**Background**

A rental firm hires out small camera drones for filming indoors, in shops, studios and houses. It needs a 1.6-inch FPV quadcopter with guarded propellers. Hirers fly into walls and furniture daily, and staff turn units round between bookings.

**Goals**

- Build 4,000 a year. It sells in the middle of the market, so cost matters, though not above durability.
- Fly for 0.06 h (3.6 minutes) on one pack, at a mean draw of 55 W.
- Lift at least twice the flying weight at full throttle.
- Pass no more than a tenth of the propellers' shake at hovering speed to the camera.
- Let the camera be set anywhere from 5 to 20 degrees up.
- Let staff change packs and propellers without tools, and a broken guard without soldering.
- Keep both USB ports, on the flight controller and the video transmitter, reachable on a complete craft.

**Constraints**

- At most 120 mm long, 130 mm wide and 60 mm high, and 140 g with its pack.
- No blade may touch a flat wall that the craft meets sideways.
- It must survive a 50 g knock on its nose or on any motor, and keep its pack.
- It carries the firm's DJI O4 Pro video set. The camera is 25.5 x 20 x 23.3 mm and 12 g, with two M2 threads on each side, 16 mm apart. The transmitter is 33.5 x 33.5 x 13 mm and 14.6 g, with M2 threads on a 25.5 mm square; its case reaches 90 °C.
- Packs are the firm's own: two cells, 7.6 V, 530 mAh, 26 g, about 17 x 13 mm in section and up to 65 mm long, with an XT30 connector.
- Radio control is at 2.4 GHz; video uses two 5.8 GHz antennas.

---

Positions are in mm from the middle of the four rotors: x forward, y left, z up from the floor.

**1. What the knock and the hover ask**

I budget 88 g without the pack. The metal plate chosen below may bring that to about 95 g, so I size for 121 g flying. A 50 g knock is then 0.121 kg x 490 m/s² = 59 N; I use 60 N. The pack alone pulls with 13 N. Each rotor hovers at 30 g.

**2. Propellers under the plate**

With the rotors on top, their wash would strike the arms, and the blades would share the upper side with camera and pack. I hang the motors below a flat plate. The wash leaves freely, and thrust presses each propeller against its motor, so no screw has to hold it.

The rotors stand 54.6 mm apart lengthwise and 65.2 mm across. The pack lies across the craft. Lengthwise and centred on its cage, a 65 mm pack would reach x = 29, but the canopy starts at 17.4.

The transmitter hangs in the middle, under the guard. Pack and transmitter side by side need 50 mm of length on top, and canopy and tail holder leave 42. I turn it 45 degrees. Set square, its frame's corners would come within 19 mm of the rotor axes, under the 20 mm blades; turned, its walls stay 24 mm away. The flight board is turned likewise.

**3. The plate takes the knock**

The plate is 2 mm aluminium 7075-T6. Carbon laminate would save about 6 g, but our shop doesn't cut it.

- A rear arm is 5.7 mm wide at its root, 20 mm from the motor. Alone it sees 60 x 20 / (5.7 x 2² / 6) = 316 MPa, a little more with its chamfers, against a yield near 500. At 1.5 mm thick it would see over 560.
- The strip from the body to a front damper ear is 3.25 mm wide. Alone it would pass 600 MPa, so a second strip ties the ear to the motor pad.
- The front arms narrow to 3.6 mm and also rely on their neighbours. That sharing needs a bending sum of the whole plate, then a drop test; if the sum passes yield, the strips must be widened.

**4. A guard that can be replaced**

One PA6 moulding joins four rings, two towers and a tail post. The throat is 42.6 mm, so the guard passes over fitted 40 mm propellers. It flares upward to guide the air in, which leaves about 2 mm at the blade tips. The lips reach 24.4 mm from each axis, so a flat wall at the side can't reach a blade.

Four separate rings would each need their own fixings. This guard hangs on two screws in the towers and one in the tail standoff. Six screws free the transmitter frame and then the guard; the leads unplug.

**5. Rotor drive**

The bought stator is wound for 14,000 rpm/V, which gives 60 / (2π x 14,000) = 0.68 mN m per ampere.

| | Needed | Available |
|---|---|---|
| Hover, 29,000 rpm | 1.9 mN m | 3.0 lasting, at 4.4 A |
| Full throttle, 50,000 rpm | 5.6 mN m | 8.2 at the 12 A limit |

Full throttle is for bursts only. Thrust grows with speed squared: 30 g x (50/29)² = 89 g per rotor. These speeds are estimates.

Two 1.5 x 4 x 2 bearings carry each shaft. Thrust passes from the bell through a shim and the lower bearing into a shoulder of the base. A clip above holds the bell, and a chosen shim sets 0.05 mm of end play.

The propeller grips only the last 1.3 mm of the shaft, so a thumb can seat it. If it slides on with 22 N, friction holds 22 x 0.75 = 16.5 mN m, twice the peak torque. Nylon creeps, so worn propellers need replacing.

**6. A steady picture**

Hovering shakes the frame at 29,000 / 60 = 483 Hz. Canopy and camera, about 15 g, float on four hollow silicone balls of roughly 1.2 N/mm each. They bounce at √(4,800 / 0.015) / 2π = 90 Hz and pass about 1/28 of the shake. Solid balls, near 1.2 MPa x 26 mm² / 4.5 mm = 7 N/mm each, would bounce above 200 Hz and pass about a quarter.

Two screws on each side hold the camera. The lower is the pivot; the upper clamps in a curved slot that runs from 2 to 25 degrees. The pivots hang through a fork in the plate, which keeps the camera low.

At its flattest setting the camera stands 4 mm ahead of the guard. A head-on wall touches it first, even at 25 degrees, and the lens lies only 0.2 mm behind its front. That stays open: the guard needs a bumper that reaches past the camera below its view, which isn't in the model yet.

**7. Pack, transmitter and antennas**

- The TPU cage is open at both sides, so the pack slides in by hand. Its roof comes down to leave 12.7 mm for the 13 mm pack and press it on the floor. It is 16 mm wide inside and must stretch 1 mm. Rubber pads carry the pack's ends.
- The transmitter frame is PA6-GF30, which keeps its shape against a 90 °C case. Its floor is open and its walls are cut down for the rotors' draught.
- A TPU holder at the tail carries all three antennas and gives way in a crash.

**8. Power and leads**

The board carries four 12 A motor bridges, the flight computer, the receiver and a 9 V supply for the transmitter. At full throttle the pack gives about 28 A; the flight computer throttles back at 30 A, the plug's short-time rating. The bridges have no fuse, because a blown one would drop the craft.

The battery lead is tied to an ear of the board, so a pull doesn't reach its solder. The camera's coaxial leads have slack for tilt and suspension. Leads to the transmitter cross its top to sockets on the far side, so it can hang 17 mm lower while plugged in.

**Making**

- Plate: laser-cut, drilled, tapped, chamfered and anodised.
- Guard, canopy, frame, cage, tail holder and propellers: injection moulded, with draft and thin walls. At 4,000 craft a year plus spares, moulds suit them.
- Pads and dampers: pressed in rubber moulds.
- Motor bases, bell caps, magnet rings and standoffs: turned, with milling on bases and caps.
- Flight board: eight layers.
- Bought: stators, magnets, bearings, shafts, shims, clips, video set, antennas, battery lead, connectors, grommets and screws.

**Assembly**

1. Screw the cage to the plate and glue on the pads.
2. Build the motors and screw them under the plate.
3. Pass the battery lead through the plate, solder and tie it to the hanging board, then screw the board up and solder the motor wires underneath.
4. Fit standoff, tail holder and antennas.
5. Screw the camera into the canopy and pull the dampers through plate and ears.
6. Screw on the guard.
7. Plug in the transmitter in its frame and screw it under the guard.
8. Push on the propellers.

**Check against the brief**

| Target | Verdict |
|---|---|
| 120 x 130 x 60 mm | Met: 108 x 114 x 50, camera at its flattest |
| 140 g with pack | Met: about 121 g, to be weighed |
| 0.06 h at 55 W | To be tested: takes 82% of the pack's 4.03 Wh |
| Lift twice the weight | To be tested: 4 x 89 / 121 = 2.9 |
| A tenth of the shake | To be tested: about 1/28 |
| Camera 5 to 20 degrees | Met: 2 to 25 |
| Blades clear of a side wall | Met: lips 4.4 mm beyond the tips |
| 50 g knock | Open: the nose needs a bumper ahead of the camera; guard, front arms and ears are to be tested |
| Pack stays in | To be tested: sideways, only the cage's grip holds 13 N |
| Packs and propellers without tools | To be tested: pack's fit and thumb force |
| Guard without soldering | Met: six screws and plugs |
| USB ports | Met: the board's through the plate with the pack out, the transmitter's through a gap in its frame |
| Middle cost | Not costed: parts, moulds and assembly must be priced at 4,000 a year before moulds are ordered |

design.py (build123d, millimetres) builds the pieces and their assembly, and ends with product, the parts list, where each made piece names the folder of its shop programs. Its other words: bodies: what moves as one, the first standing still; joins: how the copies of a body hold; joints: a tree, each at 0 in the pose drawn; holds_by: the pair that keeps a setting, or hand, or load; flexible: thin and springy; stops: copies that meet at the end of a range; cables: drawn only; order: each copy with the way it comes from, and how far; show: about six seconds of the product at work; in_place: wound, tied or threaded where it sits; yearly: how many are made in a year; spec: the ratings, loads, sizes and flows of such a product; drives: what moves each axis; tools: tool points with their payload; balances: it walks, flies, swims or balances; tolerances: datums, sizes and fits that matter, by piece. Part 1 of 2:

FILE: design.py
"""1.6-inch guarded pusher quadcopter. x is forward, y left, z up; the origin lies on the floor amid the rotors."""
import functools
import math

from build123d import *


SIDES = (-1, 1)
ON_FLOOR = (Align.CENTER, Align.CENTER, Align.MIN)
HANGING = (Align.CENTER, Align.CENTER, Align.MAX)
DRAFT, SHUT_OFF = 1, 4  # degrees on moulded walls, and where the steel of a mould meets steel

# Layout
MOTOR_X, MOTOR_Y = 27.3, 32.6
PLATE_Z, PLATE_T = 28, 2
PLATE_TOP = PLATE_Z + PLATE_T
STACK_X = -3.3
STACK_PITCH = 25.5  # the standard 25.5 x 25.5 M2 pattern of boards and transmitters
STACK_R = STACK_PITCH / math.sqrt(2)
TOWER_Y, TAIL_X = 27.8, -28
REAR_DAMPER, FRONT_DAMPER = (20.1, 13), (47.1, 17)
M2, M2_PITCH, M2_CLEAR, M2_PILOT = 2, 0.4, 2.2, 1.6

# Main plate; the outlines are those of the left half, as (x, y, corner radius)
MOTOR_PCD, MOTOR_CLOCK = 6.6, 51  # the standard 3 x M1.4 on 6.6 pattern of 11xx motors
MOTOR_SCREW, MOTOR_PITCH, MOTOR_SCREW_CLEAR, MOTOR_HOLE = 1.4, 0.3, 1.55, 4
PLATE_EDGE = [(18.4, 0, 3), (22.6, 6.5, 4), (23.6, 11, 2), (23.6, 15, 1.5), (43.6, 17.1, 1), (43.9, 13.5, 3), (50.6, 13.6, 3.2),
              (50.5, 20.6, 3.2), (45.6, 20.3, 2.5), (31.7, 31.3, 2), (32, 35.9, 2), (29.6, 37.9, 2), (25.6, 37.2, 2), (22, 33.5, 2),
              (3.4, 30.3, 2), (1.7, 31.2, 2), (-1.7, 31.2, 2), (-3.4, 30.3, 2), (-22, 33.5, 2), (-25.6, 37.2, 2), (-29.6, 37.9, 2),
              (-32, 35.9, 2), (-31, 28.6, 2), (-27.3, 26.5, 2), (-19, 15.3, 1.5), (-25.7, 3.1, 1.5), (-31.2, 3.1, 3)]
PLATE_WINDOWS = [
    [(17.6, 17.6, 1), (39.4, 20, 1), (28.9, 27.8, 1), (26.3, 27.3, 1.5)],
    [(23.4, 30.2, 1), (3.7, 26.9, 1), (1.4, 19.6, 1), (9.6, 13.2, 1.2)],
    [(-23.4, 30.2, 1), (-12.6, 16.4, 1.2), (-6.4, 20.4, 1), (-3.6, 26.9, 1)],
    [(-22.8, 3.3, 0.9), (-16.7, 3.5, 1), (-16.1, 8.2, 1), (-18.2, 11.6, 0.9)],
    [(10.1, 3.5, 1), (13.2, 3.2, 1), (16.6, 6.6, 1), (15.4, 9.6, 1), (9.9, 7.6, 1)]]
USB_Y, USB_SLOT, PLATE_CHAMFER = -14, (9, 3.8), 0.3
CAGE_SCREW = (-5.8, 3)

# Guard
THROAT_R, LIP_R = 21.3, 24.4
SKIRT_Z, RING_Z, DECK_Z, LIP_Z = 12.2, 13.3, 18, 18.9
FLARE = [(THROAT_R, RING_Z), (21.5, 15.2), (22.3, 17.1), (23.5, LIP_Z), (24.3, 20.8), (24.8, 24), (25.1, PLATE_Z + 1)]
RING_OUTSIDE = [(22.2, SKIRT_Z), (22.7, 15.4), (24.2, DECK_Z)]
SKIRT_Y = (12.8, 16)
SIDE_WEB_R, END_WEB_R, WEB_Z, WEB_T = 8, 25, 14.2, 1.1
SIDE_DECK_Y, END_DECK_X = 23.8, 24.6
WEB_WINDOW_X, WEB_WINDOW = 33.8, (2.8, 15)
TOWER = [(18.7, 24.1, 41.8, 14), (20.3, 24.7, 39, 9.6), (22, 25, 35.6, 7.2), (24, 25.1, 32.8, 6), (26, 25.2, 31.4, 5.4), (PLATE_Z, 25.3, 30.8, 5.1)]  # z, inner y, outer y, width
TOWER_CORE = [(DECK_Z, 30.2, 38.5, 3.4), (22.4, 30.4, 33, 2.2)]
BOSS_D, BOSS_Z = 4.4, 14.2
STANDOFF_D, STANDOFF_L, STANDOFF_EDGE, POST_D, HOLDER_SQUEEZE = 3.5, 9, 0.3, 6, 0.3
STANDOFF_Z = PLATE_Z - STANDOFF_L

# Motor 1103; z runs down from the face that bears on the plate
BASE_T, BASE_WAIST_R, BASE_LOBE_R, BASE_LOBE_ANGLE, BASE_NECK_D = 1.8, 2.9, 4.9, 17, 5.4
TUBE_D, TUBE_END, TUBE_BORE, TUBE_EDGE = 5, -7.9, 3.2, 0.15
SHAFT_D, BEARING_D, BEARING_W = 1.5, 4, 2  # bearing 681X-ZZ
BEARING_SEAT, BEARING_SPLIT_D, SHIELD_D, SHIELD_DEPTH = 3.99, 2.3, 3.4, 0.1
UPPER_BEARING_Z = -BEARING_W  # flush, so that the clip goes on from the side
STATOR_D, STATOR_H, STATOR_Z, TEETH = 11, 3, -3.9, 9
YOKE_D, TOOTH_W, SHOE_T, SLOT_GAP = 6.2, 1, 0.5, 0.9
COIL_R, COIL_W, COIL_T = (3.3, 4.8), 2.1, 0.6
GLUE_GAP = 0.02
BELL_D, BELL_BORE, BELL_TOP, BELL_SEAM, BELL_EDGE = 14.2, 13.2, -3.5, -8.7, 0.2
MAGNETS, MAGNET_T, MAGNET_H, MAGNET_W = 12, 0.9, 3.3, 2.45
MAGNET_SEAT, MAGNET_SLOT = -7.1, 2.5  # each magnet stands in a slot of the cap's rim
CAP_TOP, CAP_FLOOR, CAP_RECESS_D, CAP_PRESS, CAP_BORE, CAP_LEAD_IN = -6.3, -8.3, 11.4, 0.025, SHAFT_D, 0.2
CAP_LIP, CAP_FACE, CAP_FACE_D, CAP_HUB_D, CAP_END = -9, -9.3, 12, 4, -10
CAP_VENTS, CAP_VENT_D, CAP_VENT_R = 6, 2.5, 3.9
SHAFT_TOP, SHAFT_L = 1.7, 16.4
KNURL_D, KNURL_L = 1.55, 1.4  # a straight knurl, raised only where the cap sits, so that the plain end slides through its bore
SETTING_SHIM, END_PLAY = 0.4, 0.05  # the shim under the clip is chosen for each motor, and takes up 0.25 either way
GROOVE_D, CLIP_D, CLIP_T, CLIP_MOUTH = 1.2, 2.9, 0.3, 1  # DIN 6799 size 1.2

# Propeller; z runs down from the hub's seat on the bell
PROP_D, BLADES, HUB_D, HUB_H, PROP_PHASE = 40, 4, 5.6, 5, 9
PROP_BORE, PROP_GUIDE = 1.45, 3.25  # the hub slides on for this length, and grips only the shaft's last 1.3, so that a thumb seats it
BLADE = [(2.2, 21, -0.9, -43, -4.2), (4.5, 26, -0.2, -25, -4.4), (7, 25, 0.1, -13, -4.3), (10, 24, 0.2, -11, -4), (13.3, 20, 0.1, -12, -3.4),
         (16.6, 9, -0.2, -14.5, -2.6), (PROP_D / 2, 0, -0.5, -16, -1.9)]  # radius, angle and z of the leading edge, and of the trailing edge
BLADE_T, BLADE_EDGE = 0.7, 0.5  # the thinnest section and edges that the mould fills
BLADE_CAMBER = 0.025

# Canopy and camera
DAMPER_BALL, DAMPER_NECK, DAMPER_HEAD, DAMPER_HEAD_H, DAMPER_BORE, DAMPER_GAP = 6.4, 3, 5, 1.5, 1.3, 4.5
DAMPER_WALL, DAMPER_MOUTH, DAMPER_GIVE = 0.6, 1.8, 1  # hollow, 30 Shore A: 1.2 N/mm each, and the camera bounces at 90 Hz, a fifth of hovering speed
FLANGE_Z, FLANGE_T = PLATE_TOP + DAMPER_GAP, 2
FLANGE_EDGE = [(17.4, 0, 0), (17.9, 9.2, 2), (16.2, 11.4, 3), (17, 16.7, 3.4), (22.6, 16.6, 3), (24.6, 14.3, 2.5), (42.6, 14.3, 2.5), (44, 20.4, 3.3), (50.4, 20.4, 3.3), (50.4, 0, 0)]
HOOD = [(18.4, 6, 37.5, 2.3, 2.6), (20.2, 8.6, 39.7, 2.4, 3.8), (24, 10.6, 42.7, 2.7, 5.2), (28, 11.4, 45.4, 3, 5.8), (33, 11.8, 47.9, 3.1, 6),
        (38, 12, 49.3, 3.2, 6), (44, 12.1, 50.3, 3.2, 5.8), (52, 12.1, 50.8, 3.2, 5.8)]  # x, half width, top, fullness, half width of the raised spine
HOOD_FOOT = [(18.2, 6.2, 3), (22.4, 11.3, 9), (30, 12.9, 20), (53, 13.1, 0)]
FOOT_BLEND = [(-0.1, 0), (0.3, 0.6), (0.9, 1), (2, 1.7)]  # height over the flange, shrinking of the outline
HOOD_WALL, SPINE_H, SPINE_BLEND, HOOD_STEPS = 1.2, 0.7, 0.35, 48
BROW = [(50.6, FLANGE_Z), (47.2, 43), (41.4, 51)]  # the front edge in side view, as (x, z)
HOOD_WINDOW, NOTCH_W, NOTCH_Z = [(23.7, 4.6, 1.8), (32.3, 3.5, 1.8)], 6, 38.2
CAMERA_W, CAMERA_H, CAMERA_BACK, CAMERA_FRONT, CAMERA_HOLES = 20, 23.3, -6.7, 18.8, 16  # DJI O4 Pro camera
CAMERA_BODY = [(CAMERA_BACK, 12, 16, 4), (-3, 16.6, 21.5, 7), (1, 18.6, CAMERA_H, 8.5), (6, 18.6, CAMERA_H, 8.5), (9, 18.6, 17.2, 6), (14, 17.4, 17.2, 7.6), (CAMERA_FRONT, 15, 17.2, 7)]  # x, width, height, radius
CAMERA_RIB, CAMERA_THREAD, LENS_D, BEZEL, BEZEL_STEP = 3.2, 4, 12.5, (13, 14.6, 5.8), 0.3
PIVOT_X, PIVOT_Z, TILT, LEAST_TILT = 37, 25, 25, 2  # the slot's length gives the range
CHEEK_Y, CHEEK_ROUND, CHEEK = 12.5, 0.7, [(27.4, FLANGE_Z, 0), (30, 24.5, 3), (35.5, 21, 3), (43.4, 23, 2), (43.6, FLANGE_Z, 0)]
SEAT_Y, SEAT = 12.7, [(27.6, FLANGE_Z + 1, 0), (28.6, 41, 2.6), (33, 42.4, 4), (39, 42.6, 2.2), (38.8, FLANGE_Z + 1, 0)]
SEAT_BLEND = [(0, 0), (0.3, 0.45), (1.6, 1), (4.2, 2.2)]  # depth behind the face, growth of the outline

# Battery cage and pads
CAGE_L, CAGE_W, CAGE_H, CAGE_WALL, CAGE_R, PAD_T = 19.2, 16, 17.1, 1.6, 2.8, 1.5
CAGE_THROAT, CAGE_RAMP = 12.7, 2.8  # the roof comes down on a 2-cell 530 mAh pack, 13 high, and presses it on the pads
CAGE_WINDOW, CAGE_SIDE_WINDOW, CAGE_SIDE_WINDOW_Z = (10.2, 9.8), (9.8, 8.4), 9
SUNK_HEAD_D, CAGE_DRAFT, CAGE_LEAD_IN = 3.6, 0.6, 0.5
PAD_EDGE = [(-13, 8.1, 0.6), (6.1, 8.1, 0.6), (6.1, 15.5, 1), (1, 19.4, 1), (3, 24.9, 1), (-4, 25.2, 1), (-6.1, 20.3, 1), (-12.8, 16, 1)]
PAD_SCREW_HOLE, PAD_USB_SLOT, STUD, STUD_H, STUD_PITCH = 4.6, (11.6, 4.4), 0.9, 0.2, 1.4

# Tail holder and antennas
HOLDER_X, HOLDER_W, HOLDER_Z, HOLDER_ARM_Z, HOLDER_RISE = (-34.7, -25.1), 12.6, 22.6, 26.5, 28.6
DIPOLE_X, DIPOLE_Z, DIPOLE_L, DIPOLE_D, BARREL_D = -38.8, 30.5, 51, 1.8, 5.7
SLEEVE_D, SLEEVE_Y, SLEEVE_SLIT, SLEEVE_SLIT_ANGLE = 6.8, (8.4, 16.5), 1.2, 40
WHIP_TIP, WHIP_BACK, WHIP_OUT = (-36.2, 17.7, 42), 19, 25
WHIP_D, WHIP_BARE, WHIP_L, ELEMENT_D, WHIP_NOSE_D, WHIP_BOOT = 3, 2.6, 19, 1.3, 2.6, (7.4, 3.6)  # the boot's start and diameter
SOCKET_BORE, SOCKET_LEAD_IN, SOCKET_SLIT = 2.7, 0.3, 1.8  # the seat springs open at its slit; the lead is laid in there, so its plug needn't pass
HOLDER_CORES, HOLDER_CORE_TOP = [(-32.3, 0, 2, 9.6), (DIPOLE_X, 11.6, 3.4, 3.4), (DIPOLE_X, -11.6, 3.4, 3.4)], 27.8  # x, y, length and width of the pockets underneath
SOCKET_D, SOCKET_NOSE, SOCKET_FROM, SOCKET_FOOT = 5.6, 1.2, 13.4, (-30.8, 10, 9.4)  # from the tip along the antenna; x, y and diameter of the foot

# Transmitter and its frame
VTX, VTX_H, VTX_R, VTX_Z = 33.5, 13, 4, 3.9  # DJI O4 Pro transmitter
FRAME_WALL, FRAME_GAP, FRAME_FLOOR, FRAME_WINDOW, FRAME_RIM_Z, FRAME_CUT = 1.2, 0.25, 1.2, 21, 8, 17
FRAME_CROSS, FRAME_PORT = (28, 14), 13.4  # the arms of the floor's window, and the gap in the front left wall that a USB-C plug passes
FOOT_ROUND, FOOT_BORE = 2.2, 4.6
EAR_T, EAR_W = 2, 6.4
FINS, FIN_PITCH, FIN_T, FIN_H = 6, 2.2, 1, 1
VENT_W, VENT_AT, VENT_Z = 1.4, (8.6, 11), 6
VTX_PORT, VTX_PORT_Z = (8.4, 2.6, 6.5), 4.1  # USB-C socket, in the front left side
VTX_VIDEO_Y, VTX_CAMERA_AT, VTX_AERIALS = -13, (-0.6, -11.6), [(12.6, -6.4, -45), (12.6, -1.6, 90)]  # the sockets on its top, in the board's directions, and the turn of each aerial's plug

# Plugs and sockets
SH_BODY, SH_BACK, SH_ROOM, SH_ROOM_Z, SH_HEAD = (8, 4.25, 2.95), 1.7, (6.8, 3, 1.8), 1.3, (7, 2, 2.6)  # JST SH, six ways at 1 mm: socket, its back from the footprint's origin, its room; the plug's head
UFL_BASE, UFL_D, UFL_H, UFL_CAP, UFL_TAIL = (2.6, 2.6, 0.35), 2, 1.25, (2.4, 1.9), 3  # U.FL
CAMERA_SOCKET, CAMERA_PLUG, PLUG_GRIP = (3.4, 1.6, 0.8), (4.4, 3, 1.6), 0.02  # the grip is that of the plugs' contact springs

# Flight board; its x and y run along its edges
BOARD, BOARD_CORNER, BOARD_T, BOARD_Z, BOARD_HOLE, BOARD_TURN = 35, 5.6, 1.2, 23.6, 3, -45
BOARD_EAR, LEAD_TIE_Y, LEAD_SLOT_X, LEAD_SLOT = (2.3, 6.2), -19.2, -8.9, (1, 2.8)  # start and reach of the ear that the battery lead is tied to
PHASE_PITCH, PHASE_INSET, PHASE_SHIFT, PHASE_HOLE = 2.8, 1.3, (-0.4, -4.6, -4.6, -4.6), 0.7
BATTERY_PADS, BATTERY_HOLE = [(1.8, -15.5), (6.2, -15.5)], 1.8  # plus and minus
CAN_PADS, CAN_HOLE = [(3.6, -7.6), (5.6, -7.6)], 0.7
VIDEO_SOCKET_AT, AERIAL_SOCKET_AT = (-5.3, 14.2), (-14.8, -7.4)  # both under the board
USB_LEGS = [(-2.8, 1.075, 1.2), (2.8, 1.075, 1.2), (0, -1.075, 1.6)]  # x, y and length of the slots for a Molex 105133 socket
GROMMET_D, GROMMET_LIP = 4.4, 1.2
USB_SHELL, USB_H = (7.5, 2.6), 6.4  # USB Micro-B
XT30, XT30_AT, XT30_COVER = (5.2, 10.9, 10.2), (-15.6, 0.3, 40.2), 2.2  # XT30 plug
LEAD_SECTION, LEAD_EXIT, SLEEVE_WALL, SLEEVE_SHORT = (4.9, 2.6), (0, 0.6, -1), 0.25, 0.8
WIRE_D, WIRE_PITCH, CORE_D, CORE_BEND = 2, 2.2, 1.5, 1.2
TIE_T, TIE_W, TIE_Z, COAX_D, COAX_X = 0.6, 1.8, 25.9, 1.1, 19.9
CAN_D, CAN_L, CAN_Z, CAN_LEAD, CAN_BEND = 5, 11, 20.2, 0.5, 1.5
BEAD_D, BEAD_AT = 2.2, (6.4, 3)
LEAD_PATH = [(-15.6, 0.3, 40.7, 0), (-15.6, -7, 40.7, 0), (-15.5, -14, 40.5, 0), (-14.8, -20, 38.9, -15), (-13.2, -24, 35, -45), (-12.2, -25, 31, -70), (-12, -24, 27.8, -85)]  # x, y, z, twist

# Screws
BUTTON_D, BUTTON_H, KEY_AF = 3.7, 1.3, 1.3
PAN_D, PAN_H, MOTOR_SCREW_L = 2.5, 0.7, 3.5
SHORT_SCREW, LONG_SCREW, GUARD_SCREW, CAGE_SCREW_L = 5, 10, 6, 4
NUT_AF, NUT_H = 4, 1.6  # ISO 4032 M2

# Places that follow from the sizes
MOTORS = {"front right": (1, -1), "rear right": (-1, -1), "rear left": (-1, 1), "front left": (1, 1)}
MOTOR_XY = [(sx * MOTOR_X, sy * MOTOR_Y) for sx, sy in MOTORS.values()]
MOTOR_TURN = [sy * (MOTOR_CLOCK if sx > 0 else 180 - MOTOR_CLOCK) for sx, sy in MOTORS.values()]
DAMPER_XY = [(x, side * y) for x, y in (REAR_DAMPER, FRONT_DAMPER) for side in SIDES]
DIAMOND = [(STACK_R, 0), (0, -STACK_R), (-STACK_R, 0), (0, STACK_R)]
STACK_XY = [(STACK_X + x, y) for x, y in DIAMOND]
TOWER_XY = [(0, side * TOWER_Y) for side in SIDES]
EAR_XY = [*TOWER_XY, (-TAIL_X, 0), (TAIL_X, 0)]
CAGE_SCREW_XY = [(CAGE_SCREW[0], side * CAGE_SCREW[1]) for side in SIDES]


def polar(radius, angle):
    return radius * math.cos(math.radians(angle)), radius * math.sin(math.radians(angle))


MOTOR_SCREW_XY = [(x + dx, y + dy) for (x, y), turn in zip(MOTOR_XY, MOTOR_TURN) for dx, dy in (polar(MOTOR_PCD / 2, turn + 120 * k) for k in range(3))]


def flipped(corners):
    """The same corners on the other side of the centre line."""
    return [(x, -y, r) for x, y, r in reversed(corners)]


def both_halves(corners):
    return [*corners, *(c for c in flipped(corners) if c[1])]


def both_halves_across(corners):
    return [*corners, *((-x, y, r) for x, y, r in reversed(corners))]


def anticlockwise(corners):
    return sum(a[0] * b[1] - b[0] * a[1] for a, b in zip(corners, corners[1:] + corners[:1])) > 0


def corner_arcs(corners):
    """Start, middle and end of the arc at each (x, y, radius) corner; a radius shrinks where the sides are too short for it."""
    points = [Vector(x, y) for x, y, _ in corners]
    count = len(points)
    ways = [((points[k - 1] - p).normalized(), (points[(k + 1) % count] - p).normalized()) for k, p in enumerate(points)]
    halves = [math.radians(a.get_angle(b)) / 2 for a, b in ways]
    needs = [c[2] / math.tan(half) for c, half in zip(corners, halves)]
    fits = [min(1, 0.97 * (points[(k + 1) % count] - p).length / max(needs[k] + needs[(k + 1) % count], 1e-9)) for k, p in enumerate(points)]
    arcs = []
    for k, (p, (a, b), half) in enumerate(zip(points, ways, halves)):
        leg = needs[k] * min(fits[k - 1], fits[k])
        rise = leg * math.tan(half) * (1 / math.sin(half) - 1)
        arcs.append((p + a * leg, p + (a + b).normalized() * rise if leg else p, p + b * leg))
    return arcs


def rounded_face(corners):
    """The face inside (x, y, radius) corners."""
    arcs, edges = corner_arcs(corners if anticlockwise(corners) else corners[::-1]), []
    for (start, middle, end), following in zip(arcs, arcs[1:] + arcs[:1]):
        if (end - start).length > 1e-6:
            edges.append(Edge.make_three_point_arc(start, middle, end))
        edges.append(Edge.make_line(end, following[0]))
    return Face(Wire(edges))


def circle_edges(part, diameter, z):
    return [e for e in part.edges().filter_by(GeomType.CIRCLE) if abs(2 * e.radius - diameter) < 1e-4 and abs(e.arc_center.Z - z) < 1e-4]


def widening(diameter, length):
    """A diameter after that length of draft."""
    return diameter + 2 * length * math.tan(math.radians(DRAFT))


def across(corners, half):
    """A side outline of (x, z, radius) corners, run half each way across the craft."""
    with BuildPart() as prism:
        with BuildSketch(Plane.XZ):
            add(rounded_face(corners))
        extrude(amount=half, both=True)
    return prism.part


def between_walls(half, z, lean, x_from, x_to):
    """The room between two side walls that stand half from the middle at height z, and open upward by lean degrees."""
    low, high = (half + (level - z) * math.tan(math.radians(lean)) for level in (0, 60))
    with BuildPart() as room:
        with BuildSketch(Plane.YZ.offset(x_from)):
            Polygon((-low, 0), (low, 0), (high, 60), (-high, 60), align=None)
        extrude(amount=x_to - x_from)
    return room.part


# ---------------------------------------------------------------- frame

PLATE_OUTLINE = both_halves(PLATE_EDGE)
USB_WINDOW = [(STACK_X + sx * USB_SLOT[0] / 2, USB_Y + sy * USB_SLOT[1] / 2, 1) for sx, sy in ((1, 1), (-1, 1), (-1, -1), (1, -1))]
PLATE_CUTOUTS = [*PLATE_WINDOWS, *map(flipped, PLATE_WINDOWS), USB_WINDOW]
PLATE_HOLES = {MOTOR_SCREW_CLEAR: MOTOR_SCREW_XY, M2: CAGE_SCREW_XY, M2_CLEAR: [*STACK_XY, *TOWER_XY, (TAIL_X, 0)], DAMPER_NECK: DAMPER_XY, MOTOR_HOLE: MOTOR_XY}


def make_main_plate():
    with BuildPart() as plate:
        with BuildSketch():
            add(rounded_face(PLATE_OUTLINE))
            for window in PLATE_CUTOUTS:
                add(rounded_face(window), mode=Mode.SUBTRACT)
        extrude(amount=PLATE_T)
        chamfer(plate.faces().filter_by(Axis.Z).edges(), PLATE_CHAMFER)
        for diameter, places in PLATE_HOLES.items():
            with Locations(*places):
                Hole(diameter / 2)
    return plate.part


SIDE_WEB_Y = MOTOR_Y + math.sqrt((LIP_R + SIDE_WEB_R) ** 2 - MOTOR_X ** 2)
END_WEB_X = MOTOR_X + math.sqrt((LIP_R + END_WEB_R) ** 2 - MOTOR_Y ** 2)
POST_TOP = HOLDER_Z + HOLDER_SQUEEZE  # the post presses the soft tail holder against the plate


@functools.cache
def ring_bore():
    """The flared passage through one ring, which runs on up the flank of a tower."""
    with BuildPart() as bore:
        with BuildSketch(Plane.XZ):
            with BuildLine():
                Spline(*FLARE)
                Polyline(FLARE[-1], (0, FLARE[-1][1]), (0, RING_Z), FLARE[0])
            make_face()
        revolve(axis=Axis.Z)
    return bore.part


@functools.cache
def guard_deck():
    """The lips of the rings with the webs between them, and the two towers."""
    with BuildPart() as deck:
        with BuildSketch(Plane.XY.offset(DECK_Z)):
            for side in SIDES:
                Polygon((-MOTOR_X, side * SIDE_DECK_Y), (MOTOR_X, side * SIDE_DECK_Y), (MOTOR_X, side * MOTOR_Y), (0, side * SIDE_WEB_Y), (-MOTOR_X, side * MOTOR_Y), align=None)
                Polygon((side * END_DECK_X, MOTOR_Y), (side * END_DECK_X, -MOTOR_Y), (side * MOTOR_X, -MOTOR_Y), (side * END_WEB_X, 0), (side * MOTOR_X, MOTOR_Y), align=None)
                with Locations((0, side * SIDE_WEB_Y)):
                    Circle(SIDE_WEB_R, mode=Mode.SUBTRACT)
                with Locations((side * END_WEB_X, 0)):
                    Circle(END_WEB_R, mode=Mode.SUBTRACT)
            with Locations(*MOTOR_XY):
                Circle(LIP_R)
        extrude(amount=LIP_Z - DECK_Z)
        fillet(deck.faces().sort_by(Axis.Z)[-1].outer_wire().edges(), 0.5)
        with BuildSketch(Plane.XY.offset(DECK_Z)):
            with GridLocations(2 * WEB_WINDOW_X, 0, 2, 1):
                RectangleRounded(*WEB_WINDOW, 1)
        extrude(amount=LIP_Z - DECK_Z, mode=Mode.SUBTRACT)
        for side in SIDES:
            for z, inner, outer, width in TOWER:
                with BuildSketch(Plane.XY.offset(z)):
                    with Locations((0, side * (inner + outer) / 2)):
                        RectangleRounded(width, outer - inner, 0.44 * width)
            loft()
        with Locations((TAIL_X, 0, DECK_Z)):
            Cone(widening(POST_D, POST_TOP - DECK_Z) / 2, POST_D / 2, POST_TOP - DECK_Z, align=ON_FLOOR)
    return deck.part


def make_guard():
    with BuildPart() as ring:
        with BuildSketch(Plane.XZ):
            with BuildLine():
                ThreePointArc(*RING_OUTSIDE)
                Polyline(RING_OUTSIDE[-1], (0, DECK_Z), (0, RING_Z), (THROAT_R, RING_Z), (THROAT_R + 0.1, SKIRT_Z), RING_OUTSIDE[0])
            make_face()
        revolve(axis=Axis.Z)
    with BuildPart() as guard:
        add(guard_deck())
        with Locations(*MOTOR_XY):
            add(ring.part)
        # ribs under the outer edges of the four webs
        for side in SIDES:
            for at, radius, length, turn in (((0, side * SIDE_WEB_Y), SIDE_WEB_R + 0.9, 76, -90 * side), ((side * END_WEB_X, 0), END_WEB_R + 2.3, 49, 90 + 90 * side)):
                with BuildSketch(Plane(origin=(*at, 0), x_dir=(*polar(1, turn - length / 2), 0), z_dir=(*polar(1, turn - length / 2 - 90), 0))):
                    Polygon((radius - 0.6, DECK_Z), (radius + 0.3, WEB_Z), (radius + WEB_T, WEB_Z), (radius + WEB_T + 0.1, DECK_Z), align=None)
                revolve(axis=Axis((*at, 0), (0, 0, 1)), revolution_arc=length)
        with Locations(*[(x, y, BOSS_Z) for x, y in EAR_XY]):
            Cone(BOSS_D / 2, widening(BOSS_D, DECK_Z - BOSS_Z) / 2, DECK_Z - BOSS_Z, align=ON_FLOOR)
        with Locations(*MOTOR_XY):
            add(ring_bore(), mode=Mode.SUBTRACT)
        # the skirt stands only between the left and the right rings
        with BuildSketch(Plane.YZ):
            for side in SIDES:
                Polygon((side * SKIRT_Y[0], SKIRT_Z), (side * SKIRT_Y[1], RING_Z), (side * 2 * MOTOR_Y, RING_Z), (side * 2 * MOTOR_Y, 0), (side * SKIRT_Y[0], 0), align=None)
        extrude(amount=2 * MOTOR_Y, both=True, mode=Mode.SUBTRACT)
        add(guard_cores(), mode=Mode.SUBTRACT)
        with Locations(*EAR_XY[:3]):
            Hole(M2_PILOT / 2)
        with Locations((TAIL_X, 0, POST_TOP)):
            CounterBoreHole(M2_CLEAR / 2, STANDOFF_D / 2 + 0.15, POST_TOP - STANDOFF_Z)
    return guard.part


@functools.cache
def guard_cores():
    """The pockets that keep the towers' walls thin."""
    with BuildPart() as cores:
        for side in SIDES:
            for z, inner, outer, width in TOWER_CORE:
                with BuildSketch(Plane.XY.offset(z)):
                    with Locations((0, side * (inner + outer) / 2)):
                        RectangleRounded(width, outer - inner, 0.9)
            loft()
    return cores.part


def make_standoff():
    with BuildPart() as standoff:
        Cylinder(STANDOFF_D / 2, STANDOFF_L, align=ON_FLOOR)
        chamfer(standoff.edges().filter_by(GeomType.CIRCLE), STANDOFF_EDGE)
        Hole(M2 / 2)
    return standoff.part


@functools.cache
def cage_room():
    """The way of the battery, which widens a little toward both mouths, where its roof rises in a ramp."""
    half, mouth = CAGE_W / 2, CAGE_H - CAGE_WALL - PAD_T
    with BuildPart() as room:
        for y, height in ((-half, mouth), (CAGE_RAMP - half, CAGE_THROAT), (0, CAGE_THROAT), (half - CAGE_RAMP, CAGE_THROAT), (half, mouth)):
            growth = 2 * abs(y) * math.tan(math.radians(CAGE_DRAFT))
            with BuildSketch(Plane.XZ.offset(y)):
                with Locations((0, PAD_T + height / 2)):
                    RectangleRounded(CAGE_L - 2 * CAGE_WALL + growth, height + growth, CAGE_R - CAGE_WALL)
        loft(ruled=True)
    return room.part


def make_battery_cage():
    with BuildPart() as cage:
        with BuildSketch(Plane.XZ):
            add(rounded_face([(-CAGE_L / 2, 0, 1), (CAGE_L / 2, 0, 1), (CAGE_L / 2, CAGE_H, CAGE_R), (-CAGE_L / 2, CAGE_H, CAGE_R)]))
        extrude(amount=CAGE_W / 2, both=True)
        add(cage_room(), mode=Mode.SUBTRACT)
        chamfer([e for f in cage.faces().filter_by(Axis.Y) for e in f.inner_wires()[0].edges()], CAGE_LEAD_IN)
        with BuildSketch(Plane.XY.offset(CAGE_H)):
            RectangleRounded(*CAGE_WINDOW, 1)
        extrude(amount=-CAGE_H / 2, mode=Mode.SUBTRACT)
        with BuildSketch(Plane.YZ):
            with Locations((0, CAGE_SIDE_WINDOW_Z)):
                RectangleRounded(*CAGE_SIDE_WINDOW, 1)
        extrude(amount=CAGE_L, both=True, mode=Mode.SUBTRACT)
        with Locations(*[(x - STACK_X, y, PAD_T) for x, y in CAGE_SCREW_XY]):
            Cylinder(M2_CLEAR / 2, PAD_T, align=HANGING, mode=Mode.SUBTRACT)
            Cone(M2 / 2, SUNK_HEAD_D / 2 + 0.1, (SUNK_HEAD_D - M2) / 2 + 0.1, align=HANGING, mode=Mode.SUBTRACT)
    return cage.part


def battery_pad(side):
    with BuildPart() as pad:
        with BuildSketch() as plan:
            add(rounded_face(PAD_EDGE if side > 0 else flipped(PAD_EDGE)))
            with Locations((STACK_X, side * STACK_R)):
                Circle(PAD_SCREW_HOLE / 2, mode=Mode.SUBTRACT)
            if side * USB_Y > 0:
                with Locations((STACK_X, USB_Y)):
                    RectangleRounded(*PAD_USB_SLOT, 1.8, mode=Mode.SUBTRACT)
        extrude(amount=PAD_T - STUD_H)
        face = plan.face()
        grid = [(STACK_X + STUD_PITCH * (i + j % 2 / 2), side * (PAD_EDGE[0][1] + 0.9 + 0.87 * STUD_PITCH * j)) for i in range(-8, 8) for j in range(14)]
        with BuildSketch(Plane.XY.offset(PAD_T - STUD_H)):
            with Locations(*[p for p in grid if face.is_inside(p) and min(w.distance_to(p) for w in face.wires()) > 0.7 * STUD]):
                RegularPolygon(STUD / 2, 6, major_radius=False, rotation=30)
        extrude(amount=STUD_H)
    return pad.part


def make_right_pad():
    return battery_pad(-1)


def make_left_pad():
    return battery_pad(1)


def whip_plane(side):
    """At the tip of a video antenna, with z pointing down along it."""
    x, y, z = WHIP_TIP
    back, out = (math.tan(math.radians(angle)) for angle in (WHIP_BACK, WHIP_OUT))
    way = Vector(back, -side * out, -1).normalized()
    return Plane(origin=(x, side * y, z), x_dir=Vector(1, 0, 0) - way * way.X, z_dir=way)


@functools.cache
def holder_underside():
    """All that lies under the tail holder, whose arms rise toward the sides and the rear, and the pockets that keep its walls even."""
    rear = DIPOLE_X - SLEEVE_D / 2
    with BuildPart() as under:
        with BuildSketch(Plane.YZ):
            add(rounded_face(both_halves_across([(MOTOR_Y, 0, 0), (MOTOR_Y, HOLDER_RISE, 0), (SLEEVE_Y[1] + 0.3, HOLDER_RISE, 0), (SLEEVE_Y[0] + 2.6, HOLDER_Z, 0)])))
        extrude(amount=2 * DIPOLE_X)
        with BuildSketch(Plane.XZ):
            add(rounded_face([(2 * DIPOLE_X, 0, 0), (0, 0, 0), (0, HOLDER_Z, 0), (rear + 0.4, HOLDER_Z, 3), (rear - 0.1, HOLDER_ARM_Z, 0), (2 * DIPOLE_X, HOLDER_ARM_Z, 0)]))
        extrude(amount=MOTOR_Y, both=True)
        with BuildSketch(Plane.XY.offset(HOLDER_CORE_TOP)):
            for x, y, length, width in HOLDER_CORES:
                with Locations((x, y)):
                    RectangleRounded(length, width, 0.8)
        extrude(amount=HOLDER_Z - 1 - HOLDER_CORE_TOP, taper=-DRAFT)
    return under.part


def sleeve_bore():
    """The slit hole that grips the receiver antenna, in side view."""
    with BuildSketch() as bore:
        with Locations((DIPOLE_X, DIPOLE_Z)):
            Circle(DIPOLE_D / 2)
            Rectangle(SLEEVE_D / 2 + 0.1, SLEEVE_SLIT, rotation=SLEEVE_SLIT_ANGLE, align=(Align.MIN, Align.CENTER))
    return bore.sketch


@functools.cache
def holder_moulding():
    rear, front, top = DIPOLE_X - SLEEVE_D / 2, DIPOLE_X + SLEEVE_D / 2, DIPOLE_Z + SLEEVE_D / 2
    with BuildPart() as holder:
        # two arms that end in the sleeves of the receiver antenna
        with BuildSketch(Plane.XZ):
            add(rounded_face([(rear + 0.1, top, SLEEVE_D / 2), (rear - 0.1, HOLDER_Z, 0), (TAIL_X - 2, HOLDER_Z, 0), (TAIL_X - 2.1, HOLDER_ARM_Z, 0),
                              (front + 0.1, HOLDER_ARM_Z, 0), (front - 0.1, top, SLEEVE_D / 2)]))
        extrude(amount=MOTOR_Y, both=True)
        add(between_walls(SLEEVE_Y[1], DIPOLE_Z, -DRAFT, 2 * DIPOLE_X, 0), mode=Mode.INTERSECT)
        add(between_walls(SLEEVE_Y[0], DIPOLE_Z, DRAFT, 2 * DIPOLE_X, HOLDER_X[0] + 1), mode=Mode.SUBTRACT)
        # the block round the standoff, and the sockets of the video antennas
        with BuildSketch(Plane.XY.offset(PLATE_TOP)):
            add(rounded_face(both_halves([(HOLDER_X[1], HOLDER_W / 2, 0.5), (HOLDER_X[0], HOLDER_W / 2, 2)])))
        extrude(amount=HOLDER_Z - PLATE_TOP, taper=-DRAFT)
        for side in SIDES:
            mouth = whip_plane(side).offset(SOCKET_FROM)
            foot = Plane(origin=(SOCKET_FOOT[0], side * SOCKET_FOOT[1], HOLDER_Z - 1), x_dir=(mouth.x_dir.X, mouth.x_dir.Y, 0), z_dir=(0, 0, -1))
            for plane, diameter in ((mouth.offset(-SOCKET_NOSE), WHIP_D + 1.6), (mouth, SOCKET_D), (foot, SOCKET_FOOT[2])):
                with BuildSketch(plane):
                    Circle(diameter / 2)
            loft(ruled=True)
        add(holder_underside(), mode=Mode.SUBTRACT)
        with BuildSketch(Plane.XZ):
            add(sleeve_bore())
        extrude(amount=MOTOR_Y, both=True, mode=Mode.SUBTRACT)
        # the plate's tail keys the holder against turning
        with BuildSketch(Plane.XY.offset(PLATE_Z)):
            add(rounded_face(both_halves(PLATE_EDGE[-3:])))
            offset(amount=0.2)
        extrude(amount=PLATE_T, mode=Mode.SUBTRACT)
        with Locations((TAIL_X, 0, HOLDER_Z)):
            Cone(STANDOFF_D / 2 + 0.1, STANDOFF_D / 2 + 0.2, PLATE_Z - HOLDER_Z, align=ON_FLOOR, mode=Mode.SUBTRACT)
    return holder.part


@functools.cache
def socket_room():
    """Along a video antenna: the lead-in, the seat and the way of the lead, all slit toward the front."""
    mouth, seat, half, reach = SOCKET_FROM - SOCKET_NOSE, SOCKET_BORE / 2, SOCKET_SLIT / 2, SOCKET_FOOT[2] / 2 + 1
    start, end = mouth - 0.5, WHIP_L + 6
    with BuildPart() as room:
        with BuildSketch(Plane.XZ):
            Polygon((0, start), (seat + SOCKET_LEAD_IN, start), (seat + SOCKET_LEAD_IN, mouth), (seat, mouth + SOCKET_LEAD_IN), (seat, WHIP_L), (half, WHIP_L), (half, end), (0, end), align=None)
        revolve(axis=Axis.Z)
        with BuildSketch(Plane.XY.offset(start)):
            Polygon((0, -half), (reach, -widening(SOCKET_SLIT, reach) / 2), (reach, widening(SOCKET_SLIT, reach) / 2), (0, half), align=None)
        extrude(amount=end - start)
    return room.part


def make_tail_holder():
    with BuildPart() as holder:
        add(holder_moulding())
        with Locations(*map(whip_plane, SIDES)):
            add(socket_room(), mode=Mode.SUBTRACT)
    return holder.part


FRAME_R = VTX_R + FRAME_GAP + FRAME_WALL
FRAME_SIDE = VTX + 2 * (FRAME_GAP + FRAME_WALL)
FRAME_Z, EAR_Z = VTX_Z - FRAME_FLOOR, BOSS_Z - EAR_T


@functools.cache
def frame_room():
    """The drafted room that takes the transmitter."""
    with BuildPart() as room:
        with BuildSketch(Plane.XY.offset(VTX_Z)):
            RectangleRounded(VTX + 2 * FRAME_GAP, VTX + 2 * FRAME_GAP, VTX_R + FRAME_GAP, rotation=45)
        extrude(amount=BOSS_Z - VTX_Z, taper=-DRAFT)
    return room.part


@functools.cache
def frame_outside():
    with BuildPart() as outside:
        with BuildSketch(Plane.XY.offset(FRAME_Z)):
            RectangleRounded(FRAME_SIDE, FRAME_SIDE, FRAME_R, rotation=45)
        extrude(amount=BOSS_Z - FRAME_Z, taper=-DRAFT)
    return outside.part


@functools.cache
def frame_notches():
    """The walls are cut down between the corners, so that the rotors' wash reaches the transmitter."""
    with BuildPart() as notches:
        for turn in (45, 135):
            with BuildSketch(Plane.XZ.rotated((0, 0, turn))):
                Polygon((-FRAME_CUT / 2, FRAME_RIM_Z), (FRAME_CUT / 2, FRAME_RIM_Z), (FRAME_CUT / 2 + 2, BOSS_Z), (-FRAME_CUT / 2 - 2, BOSS_Z), align=None)
            extrude(amount=FRAME_SIDE, both=True)
    return notches.part


@functools.cache
def frame_port():
    with BuildPart() as port:
        with BuildSketch(Plane.XZ.rotated((0, 0, 135))):
            Polygon((-FRAME_PORT / 2, VTX_Z), (FRAME_PORT / 2, VTX_Z), (FRAME_PORT / 2 + 1, BOSS_Z), (-FRAME_PORT / 2 - 1, BOSS_Z), align=None)
        extrude(amount=FRAME_SIDE)
    return port.part


def make_transmitter_frame():
    with BuildPart() as foot:
        Cone(FRAME_R - 0.7, FRAME_R - 0.2, FRAME_Z, align=ON_FLOOR)
        fillet(circle_edges(foot.part, 2 * FRAME_R - 1.4, 0), FOOT_ROUND)
    with BuildPart() as frame:
        add(frame_outside())
        with BuildSketch(Plane.XY.offset(EAR_Z)):
            SlotCenterToCenter(-2 * TAIL_X, EAR_W)
            SlotCenterToCenter(2 * TOWER_Y, EAR_W, rotation=90)
        extrude(amount=EAR_T)
        add(frame_room(), mode=Mode.SUBTRACT)
        add([frame_notches(), frame_port()], mode=Mode.SUBTRACT)
        with Locations(*DIAMOND):
            add(foot.part)
        with BuildSketch(Plane.XY.offset(FRAME_Z)):
            with PolarLocations((FRAME_SIDE + FRAME_CROSS[0]) / 4, 4, 45):
                with GridLocations(0, FIN_PITCH, 1, FINS):
                    Rectangle((FRAME_SIDE - FRAME_CROSS[0]) / 2 - 0.4, FIN_T)
        extrude(amount=-FIN_H, taper=3 * DRAFT)
        with BuildSketch(Plane.XY.offset(FRAME_Z)):
            RectangleRounded(FRAME_WINDOW, FRAME_WINDOW, 5, rotation=45)
            for turn in (45, 135):
                RectangleRounded(*FRAME_CROSS, 1.5, rotation=turn)
        extrude(amount=FRAME_FLOOR, mode=Mode.SUBTRACT)
        add(frame_vents(), mode=Mode.SUBTRACT)
        with Locations(*DIAMOND):
            Cone(widening(FOOT_BORE, FRAME_Z) / 2, FOOT_BORE / 2, FRAME_Z, align=ON_FLOOR, mode=Mode.SUBTRACT)
        with Locations(*DIAMOND, *EAR_XY):
            Hole(M2_CLEAR / 2)
    return frame.part


@functools.cache
def frame_vents():
    """Slots beside the feet, through the lower edge of the wall."""
    with BuildPart() as vents:
        with BuildSketch():
            with PolarLocations(FRAME_SIDE / 2, 4, 45):
                with Locations(*[(0, side * at) for at in VENT_AT for side in SIDES]):
                    Rectangle(2 * FRAME_WALL + 1, VENT_W + 0.3)
        extrude(amount=FRAME_Z, taper=DRAFT)
        extrude(vents.faces().group_by(Axis.Z)[-1], amount=VENT_Z - FRAME_Z, taper=SHUT_OFF)
    return vents.part


# ---------------------------------------------------------------- motor and propellers

BASE_OUTLINE = [corner for k in range(3) for corner in (
    (*polar(BASE_LOBE_R, 120 * k - BASE_LOBE_ANGLE), 1.4), (*polar(BASE_LOBE_R, 120 * k + BASE_LOBE_ANGLE), 1.4), (*polar(BASE_WAIST_R, 120 * k + 60), 5))]


def make_motor_base():
    with BuildPart() as base:
        with BuildSketch():
            add(rounded_face(BASE_OUTLINE))
        extrude(amount=-BASE_T)
        Cylinder(BASE_NECK_D / 2, -STATOR_Z, align=HANGING)
        Cylinder(TUBE_D / 2, -TUBE_END, align=HANGING)
        Hole(TUBE_BORE / 2)
        Cylinder(BEARING_SEAT / 2, -UPPER_BEARING_Z, align=HANGING, mode=Mode.SUBTRACT)
        with Locations((0, 0, TUBE_END)):
            Cylinder(BEARING_SEAT / 2, BEARING_W, align=ON_FLOOR, mode=Mode.SUBTRACT)
        chamfer(circle_edges(base.part, BEARING_SEAT, 0), 0.3)
        chamfer(circle_edges(base.part, BEARING_SEAT, TUBE_END) + circle_edges(base.part, TUBE_D, TUBE_END), TUBE_EDGE)
        with PolarLocations(MOTOR_PCD / 2, 3):
            Cylinder(MOTOR_SCREW / 2, BASE_T, align=HANGING, mode=Mode.SUBTRACT)
    return base.part


def make_stator_core():
    with BuildPart() as core:
        with BuildSketch(Plane.XY.offset(STATOR_Z)):
            Circle(STATOR_D / 2)
            Circle(STATOR_D / 2 - SHOE_T, mode=Mode.SUBTRACT)
            with PolarLocations(STATOR_D / 2, TEETH, 180 / TEETH):
                Rectangle(4 * SHOE_T, SLOT_GAP, mode=Mode.SUBTRACT)
            Circle(YOKE_D / 2)
            with PolarLocations(0, TEETH):
                Rectangle((STATOR_D - SHOE_T) / 2, TOOTH_W, align=(Align.MIN, Align.CENTER))
            Circle(TUBE_D / 2 + GLUE_GAP, mode=Mode.SUBTRACT)
        extrude(amount=-STATOR_H)
    return core.part


def make_winding():
    with BuildPart() as coil:
        with BuildSketch(Plane.YZ.offset(COIL_R[0])):
            with Locations((0, STATOR_Z - STATOR_H / 2)):
                RectangleRounded(COIL_W, STATOR_H + 2 * COIL_T, 0.9)
                Rectangle(TOOTH_W, STATOR_H, mode=Mode.SUBTRACT)
        extrude(amount=COIL_R[1] - COIL_R[0])
    with BuildPart() as winding:
        with BuildSketch(Plane.XY.offset(STATOR_Z - STATOR_H)):
            Circle(COIL_R[0] + 0.3)
            Circle(COIL_R[0] - 0.1, mode=Mode.SUBTRACT)
        extrude(amount=-COIL_T / 2)
        with PolarLocations(0, TEETH):
            add(coil.part)
    return winding.part


def tube(outside, bore, length):
    with BuildPart() as ring:
        with BuildSketch():
            Circle(outside / 2)
            Circle(bore / 2, mode=Mode.SUBTRACT)
        extrude(amount=length)
    return ring.part


def make_bearing_outer():
    with BuildPart() as ring:
        add(tube(BEARING_D, BEARING_SPLIT_D + 0.06, BEARING_W))
        with Locations((0, 0, 0), (0, 0, BEARING_W)):
            Cylinder(SHIELD_D / 2, 2 * SHIELD_DEPTH, mode=Mode.SUBTRACT)
    return ring.part


def make_bearing_inner():
    return tube(BEARING_SPLIT_D, SHAFT_D, BEARING_W)


def make_shim():
    return tube(BEARING_SPLIT_D - 0.1, SHAFT_D + 0.05, TUBE_END - CAP_FLOOR)


def make_setting_shim():
    return tube(BEARING_SPLIT_D - 0.1, SHAFT_D + 0.05, SETTING_SHIM)


CLIP_Z = UPPER_BEARING_Z + BEARING_W + SETTING_SHIM + END_PLAY


def make_shaft():
    with BuildPart() as shaft:
        with Locations((0, 0, SHAFT_TOP)):
            Cylinder(SHAFT_D / 2, SHAFT_L, align=HANGING)
        chamfer(shaft.edges().filter_by(GeomType.CIRCLE), 0.15)
        with Locations((0, 0, CAP_FLOOR - CAP_LEAD_IN)):
            Cylinder(KNURL_D / 2, KNURL_L, align=HANGING)
        with BuildSketch(Plane.XY.offset(CLIP_Z - END_PLAY)):
            Circle(SHAFT_D)
            Circle(GROOVE_D / 2, mode=Mode.SUBTRACT)
        extrude(amount=CLIP_T + END_PLAY, mode=Mode.SUBTRACT)
    return shaft.part


def make_clip():
    with BuildPart() as clip:
        with BuildSketch():
            Circle(CLIP_D / 2)
            Circle(GROOVE_D / 2, mode=Mode.SUBTRACT)
            Rectangle(CLIP_D, CLIP_MOUTH, align=(Align.MIN, Align.CENTER), mode=Mode.SUBTRACT)
        extrude(amount=CLIP_T)
    return clip.part

def make_bell_cap():
    spigot = (BELL_BORE + CAP_PRESS) / 2
    with BuildPart() as cap:
        with BuildSketch(Plane.XZ):
            Polygon((0, CAP_FLOOR), (0, CAP_END), (CAP_HUB_D / 2, CAP_END), (CAP_HUB_D / 2, CAP_FACE), (CAP_FACE_D / 2, CAP_FACE), (BELL_D / 2, CAP_LIP), (BELL_D / 2, BELL_SEAM),
                    (spigot, BELL_SEAM), (spigot, CAP_TOP), (CAP_RECESS_D / 2, CAP_TOP), (CAP_RECESS_D / 2, CAP_FLOOR), align=None)
        revolve(axis=Axis.Z)
        chamfer(circle_edges(cap.part, 2 * spigot, CAP_TOP), 0.3)
        Hole(CAP_BORE / 2)
        chamfer(circle_edges(cap.part, CAP_BORE, CAP_FLOOR), CAP_LEAD_IN)
        with BuildSketch(Plane.XY.offset(MAGNET_SEAT)):
            with PolarLocations(spigot, MAGNETS):
                Rectangle(3 * MAGNET_T, MAGNET_SLOT)
        extrude(amount=CAP_TOP - MAGNET_SEAT, mode=Mode.SUBTRACT)
        with PolarLocations(CAP_VENT_R, CAP_VENTS):
            Hole(CAP_VENT_D / 2)
    return cap.part


def make_magnet_ring():
    with BuildPart() as ring:
        with BuildSketch(Plane.XY.offset(BELL_SEAM)):
            Circle(BELL_D / 2)
            Circle(BELL_BORE / 2, mode=Mode.SUBTRACT)
        extrude(amount=BELL_TOP - BELL_SEAM)
        chamfer(circle_edges(ring.part, BELL_D, BELL_TOP) + circle_edges(ring.part, BELL_BORE, BELL_SEAM), BELL_EDGE)
    return ring.part


def make_magnet():
    with BuildPart() as magnet:
        with BuildSketch(Plane.XY.offset(MAGNET_SEAT)):
            Circle(BELL_BORE / 2 - GLUE_GAP)
            Circle(BELL_BORE / 2 - GLUE_GAP - MAGNET_T, mode=Mode.SUBTRACT)
            Rectangle(BELL_BORE, MAGNET_W, align=(Align.MIN, Align.CENTER), mode=Mode.INTERSECT)
        extrude(amount=MAGNET_H)
    return magnet.part


def blade_line(row, hand, share, lead=0):
    """A cambered line from leading to trailing edge: share is 1 on the upper face, -1 on the lower and 0 between. It runs on by lead at both ends."""
    radius, lead_angle, lead_z, trail_angle, trail_z = row
    chord, points = radius * math.radians(lead_angle - trail_angle), []
    upright = math.hypot(chord, lead_z - trail_z) / chord
    for t in (-lead, 0.05, 0.15, 0.3, 0.5, 0.7, 0.85, 0.95, 1 + lead):
        thick = BLADE_EDGE + (BLADE_T - BLADE_EDGE) * math.sqrt(math.sin(math.pi * t ** 0.75) if 0 < t < 1 else 0)
        z = lead_z + (trail_z - lead_z) * t + 4 * BLADE_CAMBER * chord * t * (1 - t) + share * upright * thick / 2
        points.append((*polar(radius, hand * (lead_angle + (trail_angle - lead_angle) * t)), z))
    return points


def skinned(pairs):
    """The solid through sections that each lie between an upper and a lower row of points."""
    def sheet(rows):
        return Face.make_surface_from_array_of_points([[Vector(p) for p in row] for row in rows], tol=0.005, min_deg=3, max_deg=3)
    upper, lower = (sheet([pair[k] for pair in pairs]) for k in (0, 1))
    rim = [Face.make_surface_from_curves(a, b) for a, b in zip(upper.edges(), lower.edges())]
    return Solid(Shell([upper, lower, *rim])).fix()


@functools.cache
def blade(hand):
    return skinned([(blade_line(row, hand, 1), blade_line(row, hand, -1)) for row in BLADE])


def propeller(hand):
    """hand 1 turns anticlockwise, seen from above."""
    with BuildPart() as prop:
        Cone(widening(HUB_D, HUB_H) / 2, HUB_D / 2, HUB_H, align=HANGING)
        with PolarLocations(0, BLADES):
            add(blade(hand))
        CounterBoreHole(PROP_BORE / 2, SHAFT_D / 2, PROP_GUIDE)
        chamfer(circle_edges(prop.part, SHAFT_D, 0), 0.3)
    return prop.part


def make_propeller_ccw():
    return propeller(1)


def make_propeller_cw():
    return propeller(-1)


# ---------------------------------------------------------------- camera mount

def hood_section(x, half, top, fullness, spine, wall):
    """The outline across the canopy at x, or that of the room inside a wall."""
    foot, points = FLANGE_Z - (1 if wall else 0), []
    for step in range(HOOD_STEPS + 1):
        turn = math.pi * (step / HOOD_STEPS - 0.035 * math.sin(4 * math.pi * step / HOOD_STEPS))
        y = math.copysign(abs(math.cos(turn)) ** (2 / fullness), math.cos(turn)) if 2 * step != HOOD_STEPS else 0
        rise = abs(math.sin(turn)) ** (2 / fullness) if 0 < step < HOOD_STEPS else 0
        y *= (half - wall) * (1 - 0.03 * rise)
        raised = SPINE_H * (1 - math.tanh((abs(y) - spine) / (SPINE_BLEND + wall / 4))) / 2
        points.append((x, y, foot + (top - SPINE_H - 1.2 * wall - foot + raised) * rise))
    return Wire([Edge.make_spline([Vector(p) for p in points], parameters=list(range(len(points)))), Edge.make_line(points[-1], points[0])])


@functools.cache
def hood(wall=0):
    return Solid.make_loft([hood_section(x + wall * (k == 0) + wall * (k == 1) / 2, *row, wall) for k, (x, *row) in enumerate(HOOD)])


@functools.cache
def behind_brow():
    """All that lies behind the canopy's slanted front edge."""
    with BuildPart() as room:
        with BuildSketch(Plane.XZ):
            with BuildLine():
                ThreePointArc(*BROW)
                Polyline(BROW[-1], (0, BROW[-1][1]), (0, 0), (BROW[0][0], 0), BROW[0])
            make_face()
        extrude(amount=MOTOR_Y, both=True)
    return room.part


def hood_foot():
    """The blend from the flange up into the hood."""
    with BuildPart() as foot:
        for height, less in FOOT_BLEND:
            with BuildSketch(Plane.XY.offset(FLANGE_Z + FLANGE_T + height)):
                add(rounded_face(both_halves([(x + less * (1, 0.6, 0, 0)[k] * (1 + height / 2), y - less, r) for k, (x, y, r) in enumerate(HOOD_FOOT)])))
        loft(ruled=True)
    return foot.part


def slot_point(tilt):
    """Where the clamp screw stands, as (x, z), when the camera looks up by tilt."""
    dx, dz = polar(CAMERA_HOLES, 90 + tilt)
    return PIVOT_X + dx, PIVOT_Z + dz


@functools.cache
def canopy_top():
    """Flange, hood and screw seats as one solid lump."""
    with BuildPart() as top:
        with BuildSketch(Plane.XY.offset(FLANGE_Z)):
            add(rounded_face(both_halves(FLANGE_EDGE)))
        extrude(amount=FLANGE_T)
        fillet(top.edges().group_by(Axis.Z)[-1], 0.5)
        add(hood() & behind_brow())
        add(hood_foot() & behind_brow())
        for side in SIDES:
            for depth, growth in SEAT_BLEND:
                with BuildSketch(Plane.XZ.offset(side * (SEAT_Y - depth))):
                    add(rounded_face([(x + growth * ((k > 2) - (k < 2)), z + growth * bool(r), r and r + growth) for k, (x, z, r) in enumerate(SEAT)]))
            loft(ruled=True)
    return top.part


@functools.cache
def canopy_cheeks():
    with BuildPart() as cheeks:
        add(across(CHEEK, MOTOR_Y))
        add(between_walls(CHEEK_Y, PIVOT_Z, 0.6, 0, 60), mode=Mode.INTERSECT)
        fillet([e for e in cheeks.edges() if abs(e.center().Y) > CAMERA_W / 2 and e.center().Z < FLANGE_Z - 1], CHEEK_ROUND)
        add(between_walls(CAMERA_W / 2, slot_point(TILT)[1], -0.6, 0, 60), mode=Mode.SUBTRACT)
    return cheeks.part


@functools.cache
def canopy_room():
    """The hollow under the hood: flat sides that clamp the camera, and a way for its side ribs."""
    rear, front = CHEEK[0][0], CHEEK[-1][0]
    reach, (rear_x, rear_z), (front_x, front_z) = CAMERA_RIB / 2 + 0.2, slot_point(TILT), slot_point(LEAST_TILT)
    rib_way = [(rear + 0.6, FLANGE_Z - 1, 0), (rear_x - reach - 0.1, rear_z + reach - 0.4, reach), (PIVOT_X - 3.5, front_z + reach - 0.2, 4), (front_x + reach, front_z + reach, reach), (front_x + reach + 1, FLANGE_Z - 1, 0)]
    inside = between_walls(CAMERA_W / 2, rear_z, -0.6, rear, front)
    with BuildPart() as room:
        add(hood(HOOD_WALL))
        add(across(rib_way, CAMERA_W))
        with BuildPart(mode=Mode.SUBTRACT):
            with Locations((rear, 0, 0)):
                Box(front - rear, 3 * CAMERA_W, 60, align=(Align.MIN, Align.CENTER, Align.MIN))
            add(inside, mode=Mode.SUBTRACT)
    return room.part


@functools.cache
def canopy_openings():
    """The window on top and the cable notch at the rear."""
    with BuildPart() as window:
        with BuildSketch(Plane.XY.offset(FLANGE_Z + FLANGE_T + 3)):
            add(rounded_face(both_halves(HOOD_WINDOW)))
        extrude(amount=12, taper=DRAFT)
    with BuildPart() as notch:
        with BuildSketch(Plane.YZ.offset(FLANGE_EDGE[0][0] - 1)):
            add(rounded_face(both_halves_across([(NOTCH_W / 2, FLANGE_Z - 1, 0), (NOTCH_W / 2 - 0.2, NOTCH_Z, 2.4)])))
        extrude(amount=6)
    return [window.part, notch.part]


def screw_ways():
    """The curved slot and the pivot hole, in side view."""
    with BuildSketch() as ways:
        with BuildLine(mode=Mode.PRIVATE) as arc:
            ThreePointArc(*map(slot_point, (TILT, (TILT + LEAST_TILT) / 2, LEAST_TILT)))
        SlotArc(arc.edge(), M2 + 0.1)
        with Locations((PIVOT_X, PIVOT_Z)):
            Circle(M2_CLEAR / 2)
    return ways.sketch


def make_canopy():
    with BuildPart() as canopy:
        add(canopy_top())
        add(canopy_room(), mode=Mode.SUBTRACT)
        add(canopy_cheeks())
        add(canopy_openings(), mode=Mode.SUBTRACT)
        with BuildSketch(Plane.XZ):
            add(screw_ways())
        extrude(amount=MOTOR_Y, both=True, mode=Mode.SUBTRACT)
        with Locations(*DAMPER_XY):
            Hole(DAMPER_NECK / 2)
    return canopy.part


@functools.cache
def damper_room():
    """The hollow in the ball, and the bores of the two necks; the lower one is wider, as the mould's core leaves by it."""
    half, end = DAMPER_GAP / 2 - DAMPER_WALL, DAMPER_GAP / 2 + PLATE_T + DAMPER_HEAD_H
    shoulder = DAMPER_HEAD / 2 - DAMPER_WALL
    with BuildPart() as room:
        with BuildSketch(Plane.XZ):
            with BuildLine():
                ThreePointArc((shoulder, -half), (DAMPER_BALL / 2 - DAMPER_WALL, 0), (shoulder, half))
                Polyline((shoulder, half), (DAMPER_BORE / 2, half + 0.2), (DAMPER_BORE / 2, end), (0, end), (0, -end), (DAMPER_MOUTH / 2, -end), (DAMPER_MOUTH / 2, -half - 0.2), (shoulder, -half))
            make_face()
        revolve(axis=Axis.Z)
    return room.part


def make_damper():
    half, neck, head = DAMPER_GAP / 2, DAMPER_NECK / 2, DAMPER_HEAD / 2
    with BuildPart() as damper:
        with BuildSketch(Plane.XZ) as section:
            with BuildLine():
                ThreePointArc((head - 0.2, -half), (DAMPER_BALL / 2, 0), (head - 0.2, half))
                for way in SIDES:
                    Polyline((head - 0.2, way * half), (neck, way * half), (neck, way * (half + PLATE_T)), (head, way * (half + PLATE_T)),
                             (head, way * (half + PLATE_T + DAMPER_HEAD_H)), (0, way * (half + PLATE_T + DAMPER_HEAD_H)), (0, 0))
            make_face()
            fillet([v for v in section.vertices() if abs(v.X - head) < 1e-4 and abs(v.Y) > half + PLATE_T + 1], 0.4)
        revolve(axis=Axis.Z)
        add(damper_room(), mode=Mode.SUBTRACT)
    return damper.part


def make_camera():
    """x runs along the line of sight, from the line of the side screws."""
    with BuildPart() as camera:
        for x, width, height, radius in CAMERA_BODY:
            with BuildSketch(Plane.YZ.offset(x)):
                RectangleRounded(width, height, radius)
        loft(ruled=True)
        fillet(camera.faces().sort_by(Axis.X)[-1].edges(), 0.6)
        with BuildSketch(Plane.YZ.offset(CAMERA_FRONT)):
            RectangleRounded(*BEZEL)
        extrude(amount=-BEZEL_STEP, mode=Mode.SUBTRACT)
        with BuildSketch(Plane.XZ):
            SlotCenterToCenter(CAMERA_HOLES, CAMERA_RIB, rotation=90)
        extrude(amount=CAMERA_W / 2, both=True)
        with BuildSketch(Plane.YZ.offset(CAMERA_FRONT)):
            Circle(LENS_D / 2)
        extrude(amount=-1.5, mode=Mode.SUBTRACT)
        for side in SIDES:
            with BuildSketch(Plane.XZ.offset(side * CAMERA_W / 2)):
                with GridLocations(0, CAMERA_HOLES, 1, 2):
                    Circle(M2 / 2)
            extrude(amount=-side * CAMERA_THREAD, mode=Mode.SUBTRACT)
    return camera.part


def make_lens():
    with BuildPart() as lens:
        with BuildSketch():
            with BuildLine():
                Polyline((CAMERA_FRONT - 0.2, 0), (CAMERA_FRONT - 1.5, 0), (CAMERA_FRONT - 1.5, LENS_D / 2), (CAMERA_FRONT - 1.2, LENS_D / 2))
                TangentArc((CAMERA_FRONT - 0.2, 0), (CAMERA_FRONT - 1.2, LENS_D / 2), tangent=(0, 1))
            make_face()
        revolve(axis=Axis.X)
    return lens.part


# ---------------------------------------------------------------- electrics

def make_video_socket():
    """It stands on z = 0 and opens toward y; its room lies off the middle, which keys the plug."""
    with BuildPart() as socket:
        with Locations((0, -SH_BACK)):
            Box(*SH_BODY, align=(Align.CENTER, Align.MIN, Align.MIN))
        with Locations((0, SH_MOUTH, SH_ROOM_Z)):
            Box(*SH_ROOM, align=(Align.CENTER, Align.MAX, Align.CENTER), mode=Mode.SUBTRACT)
    return socket.part
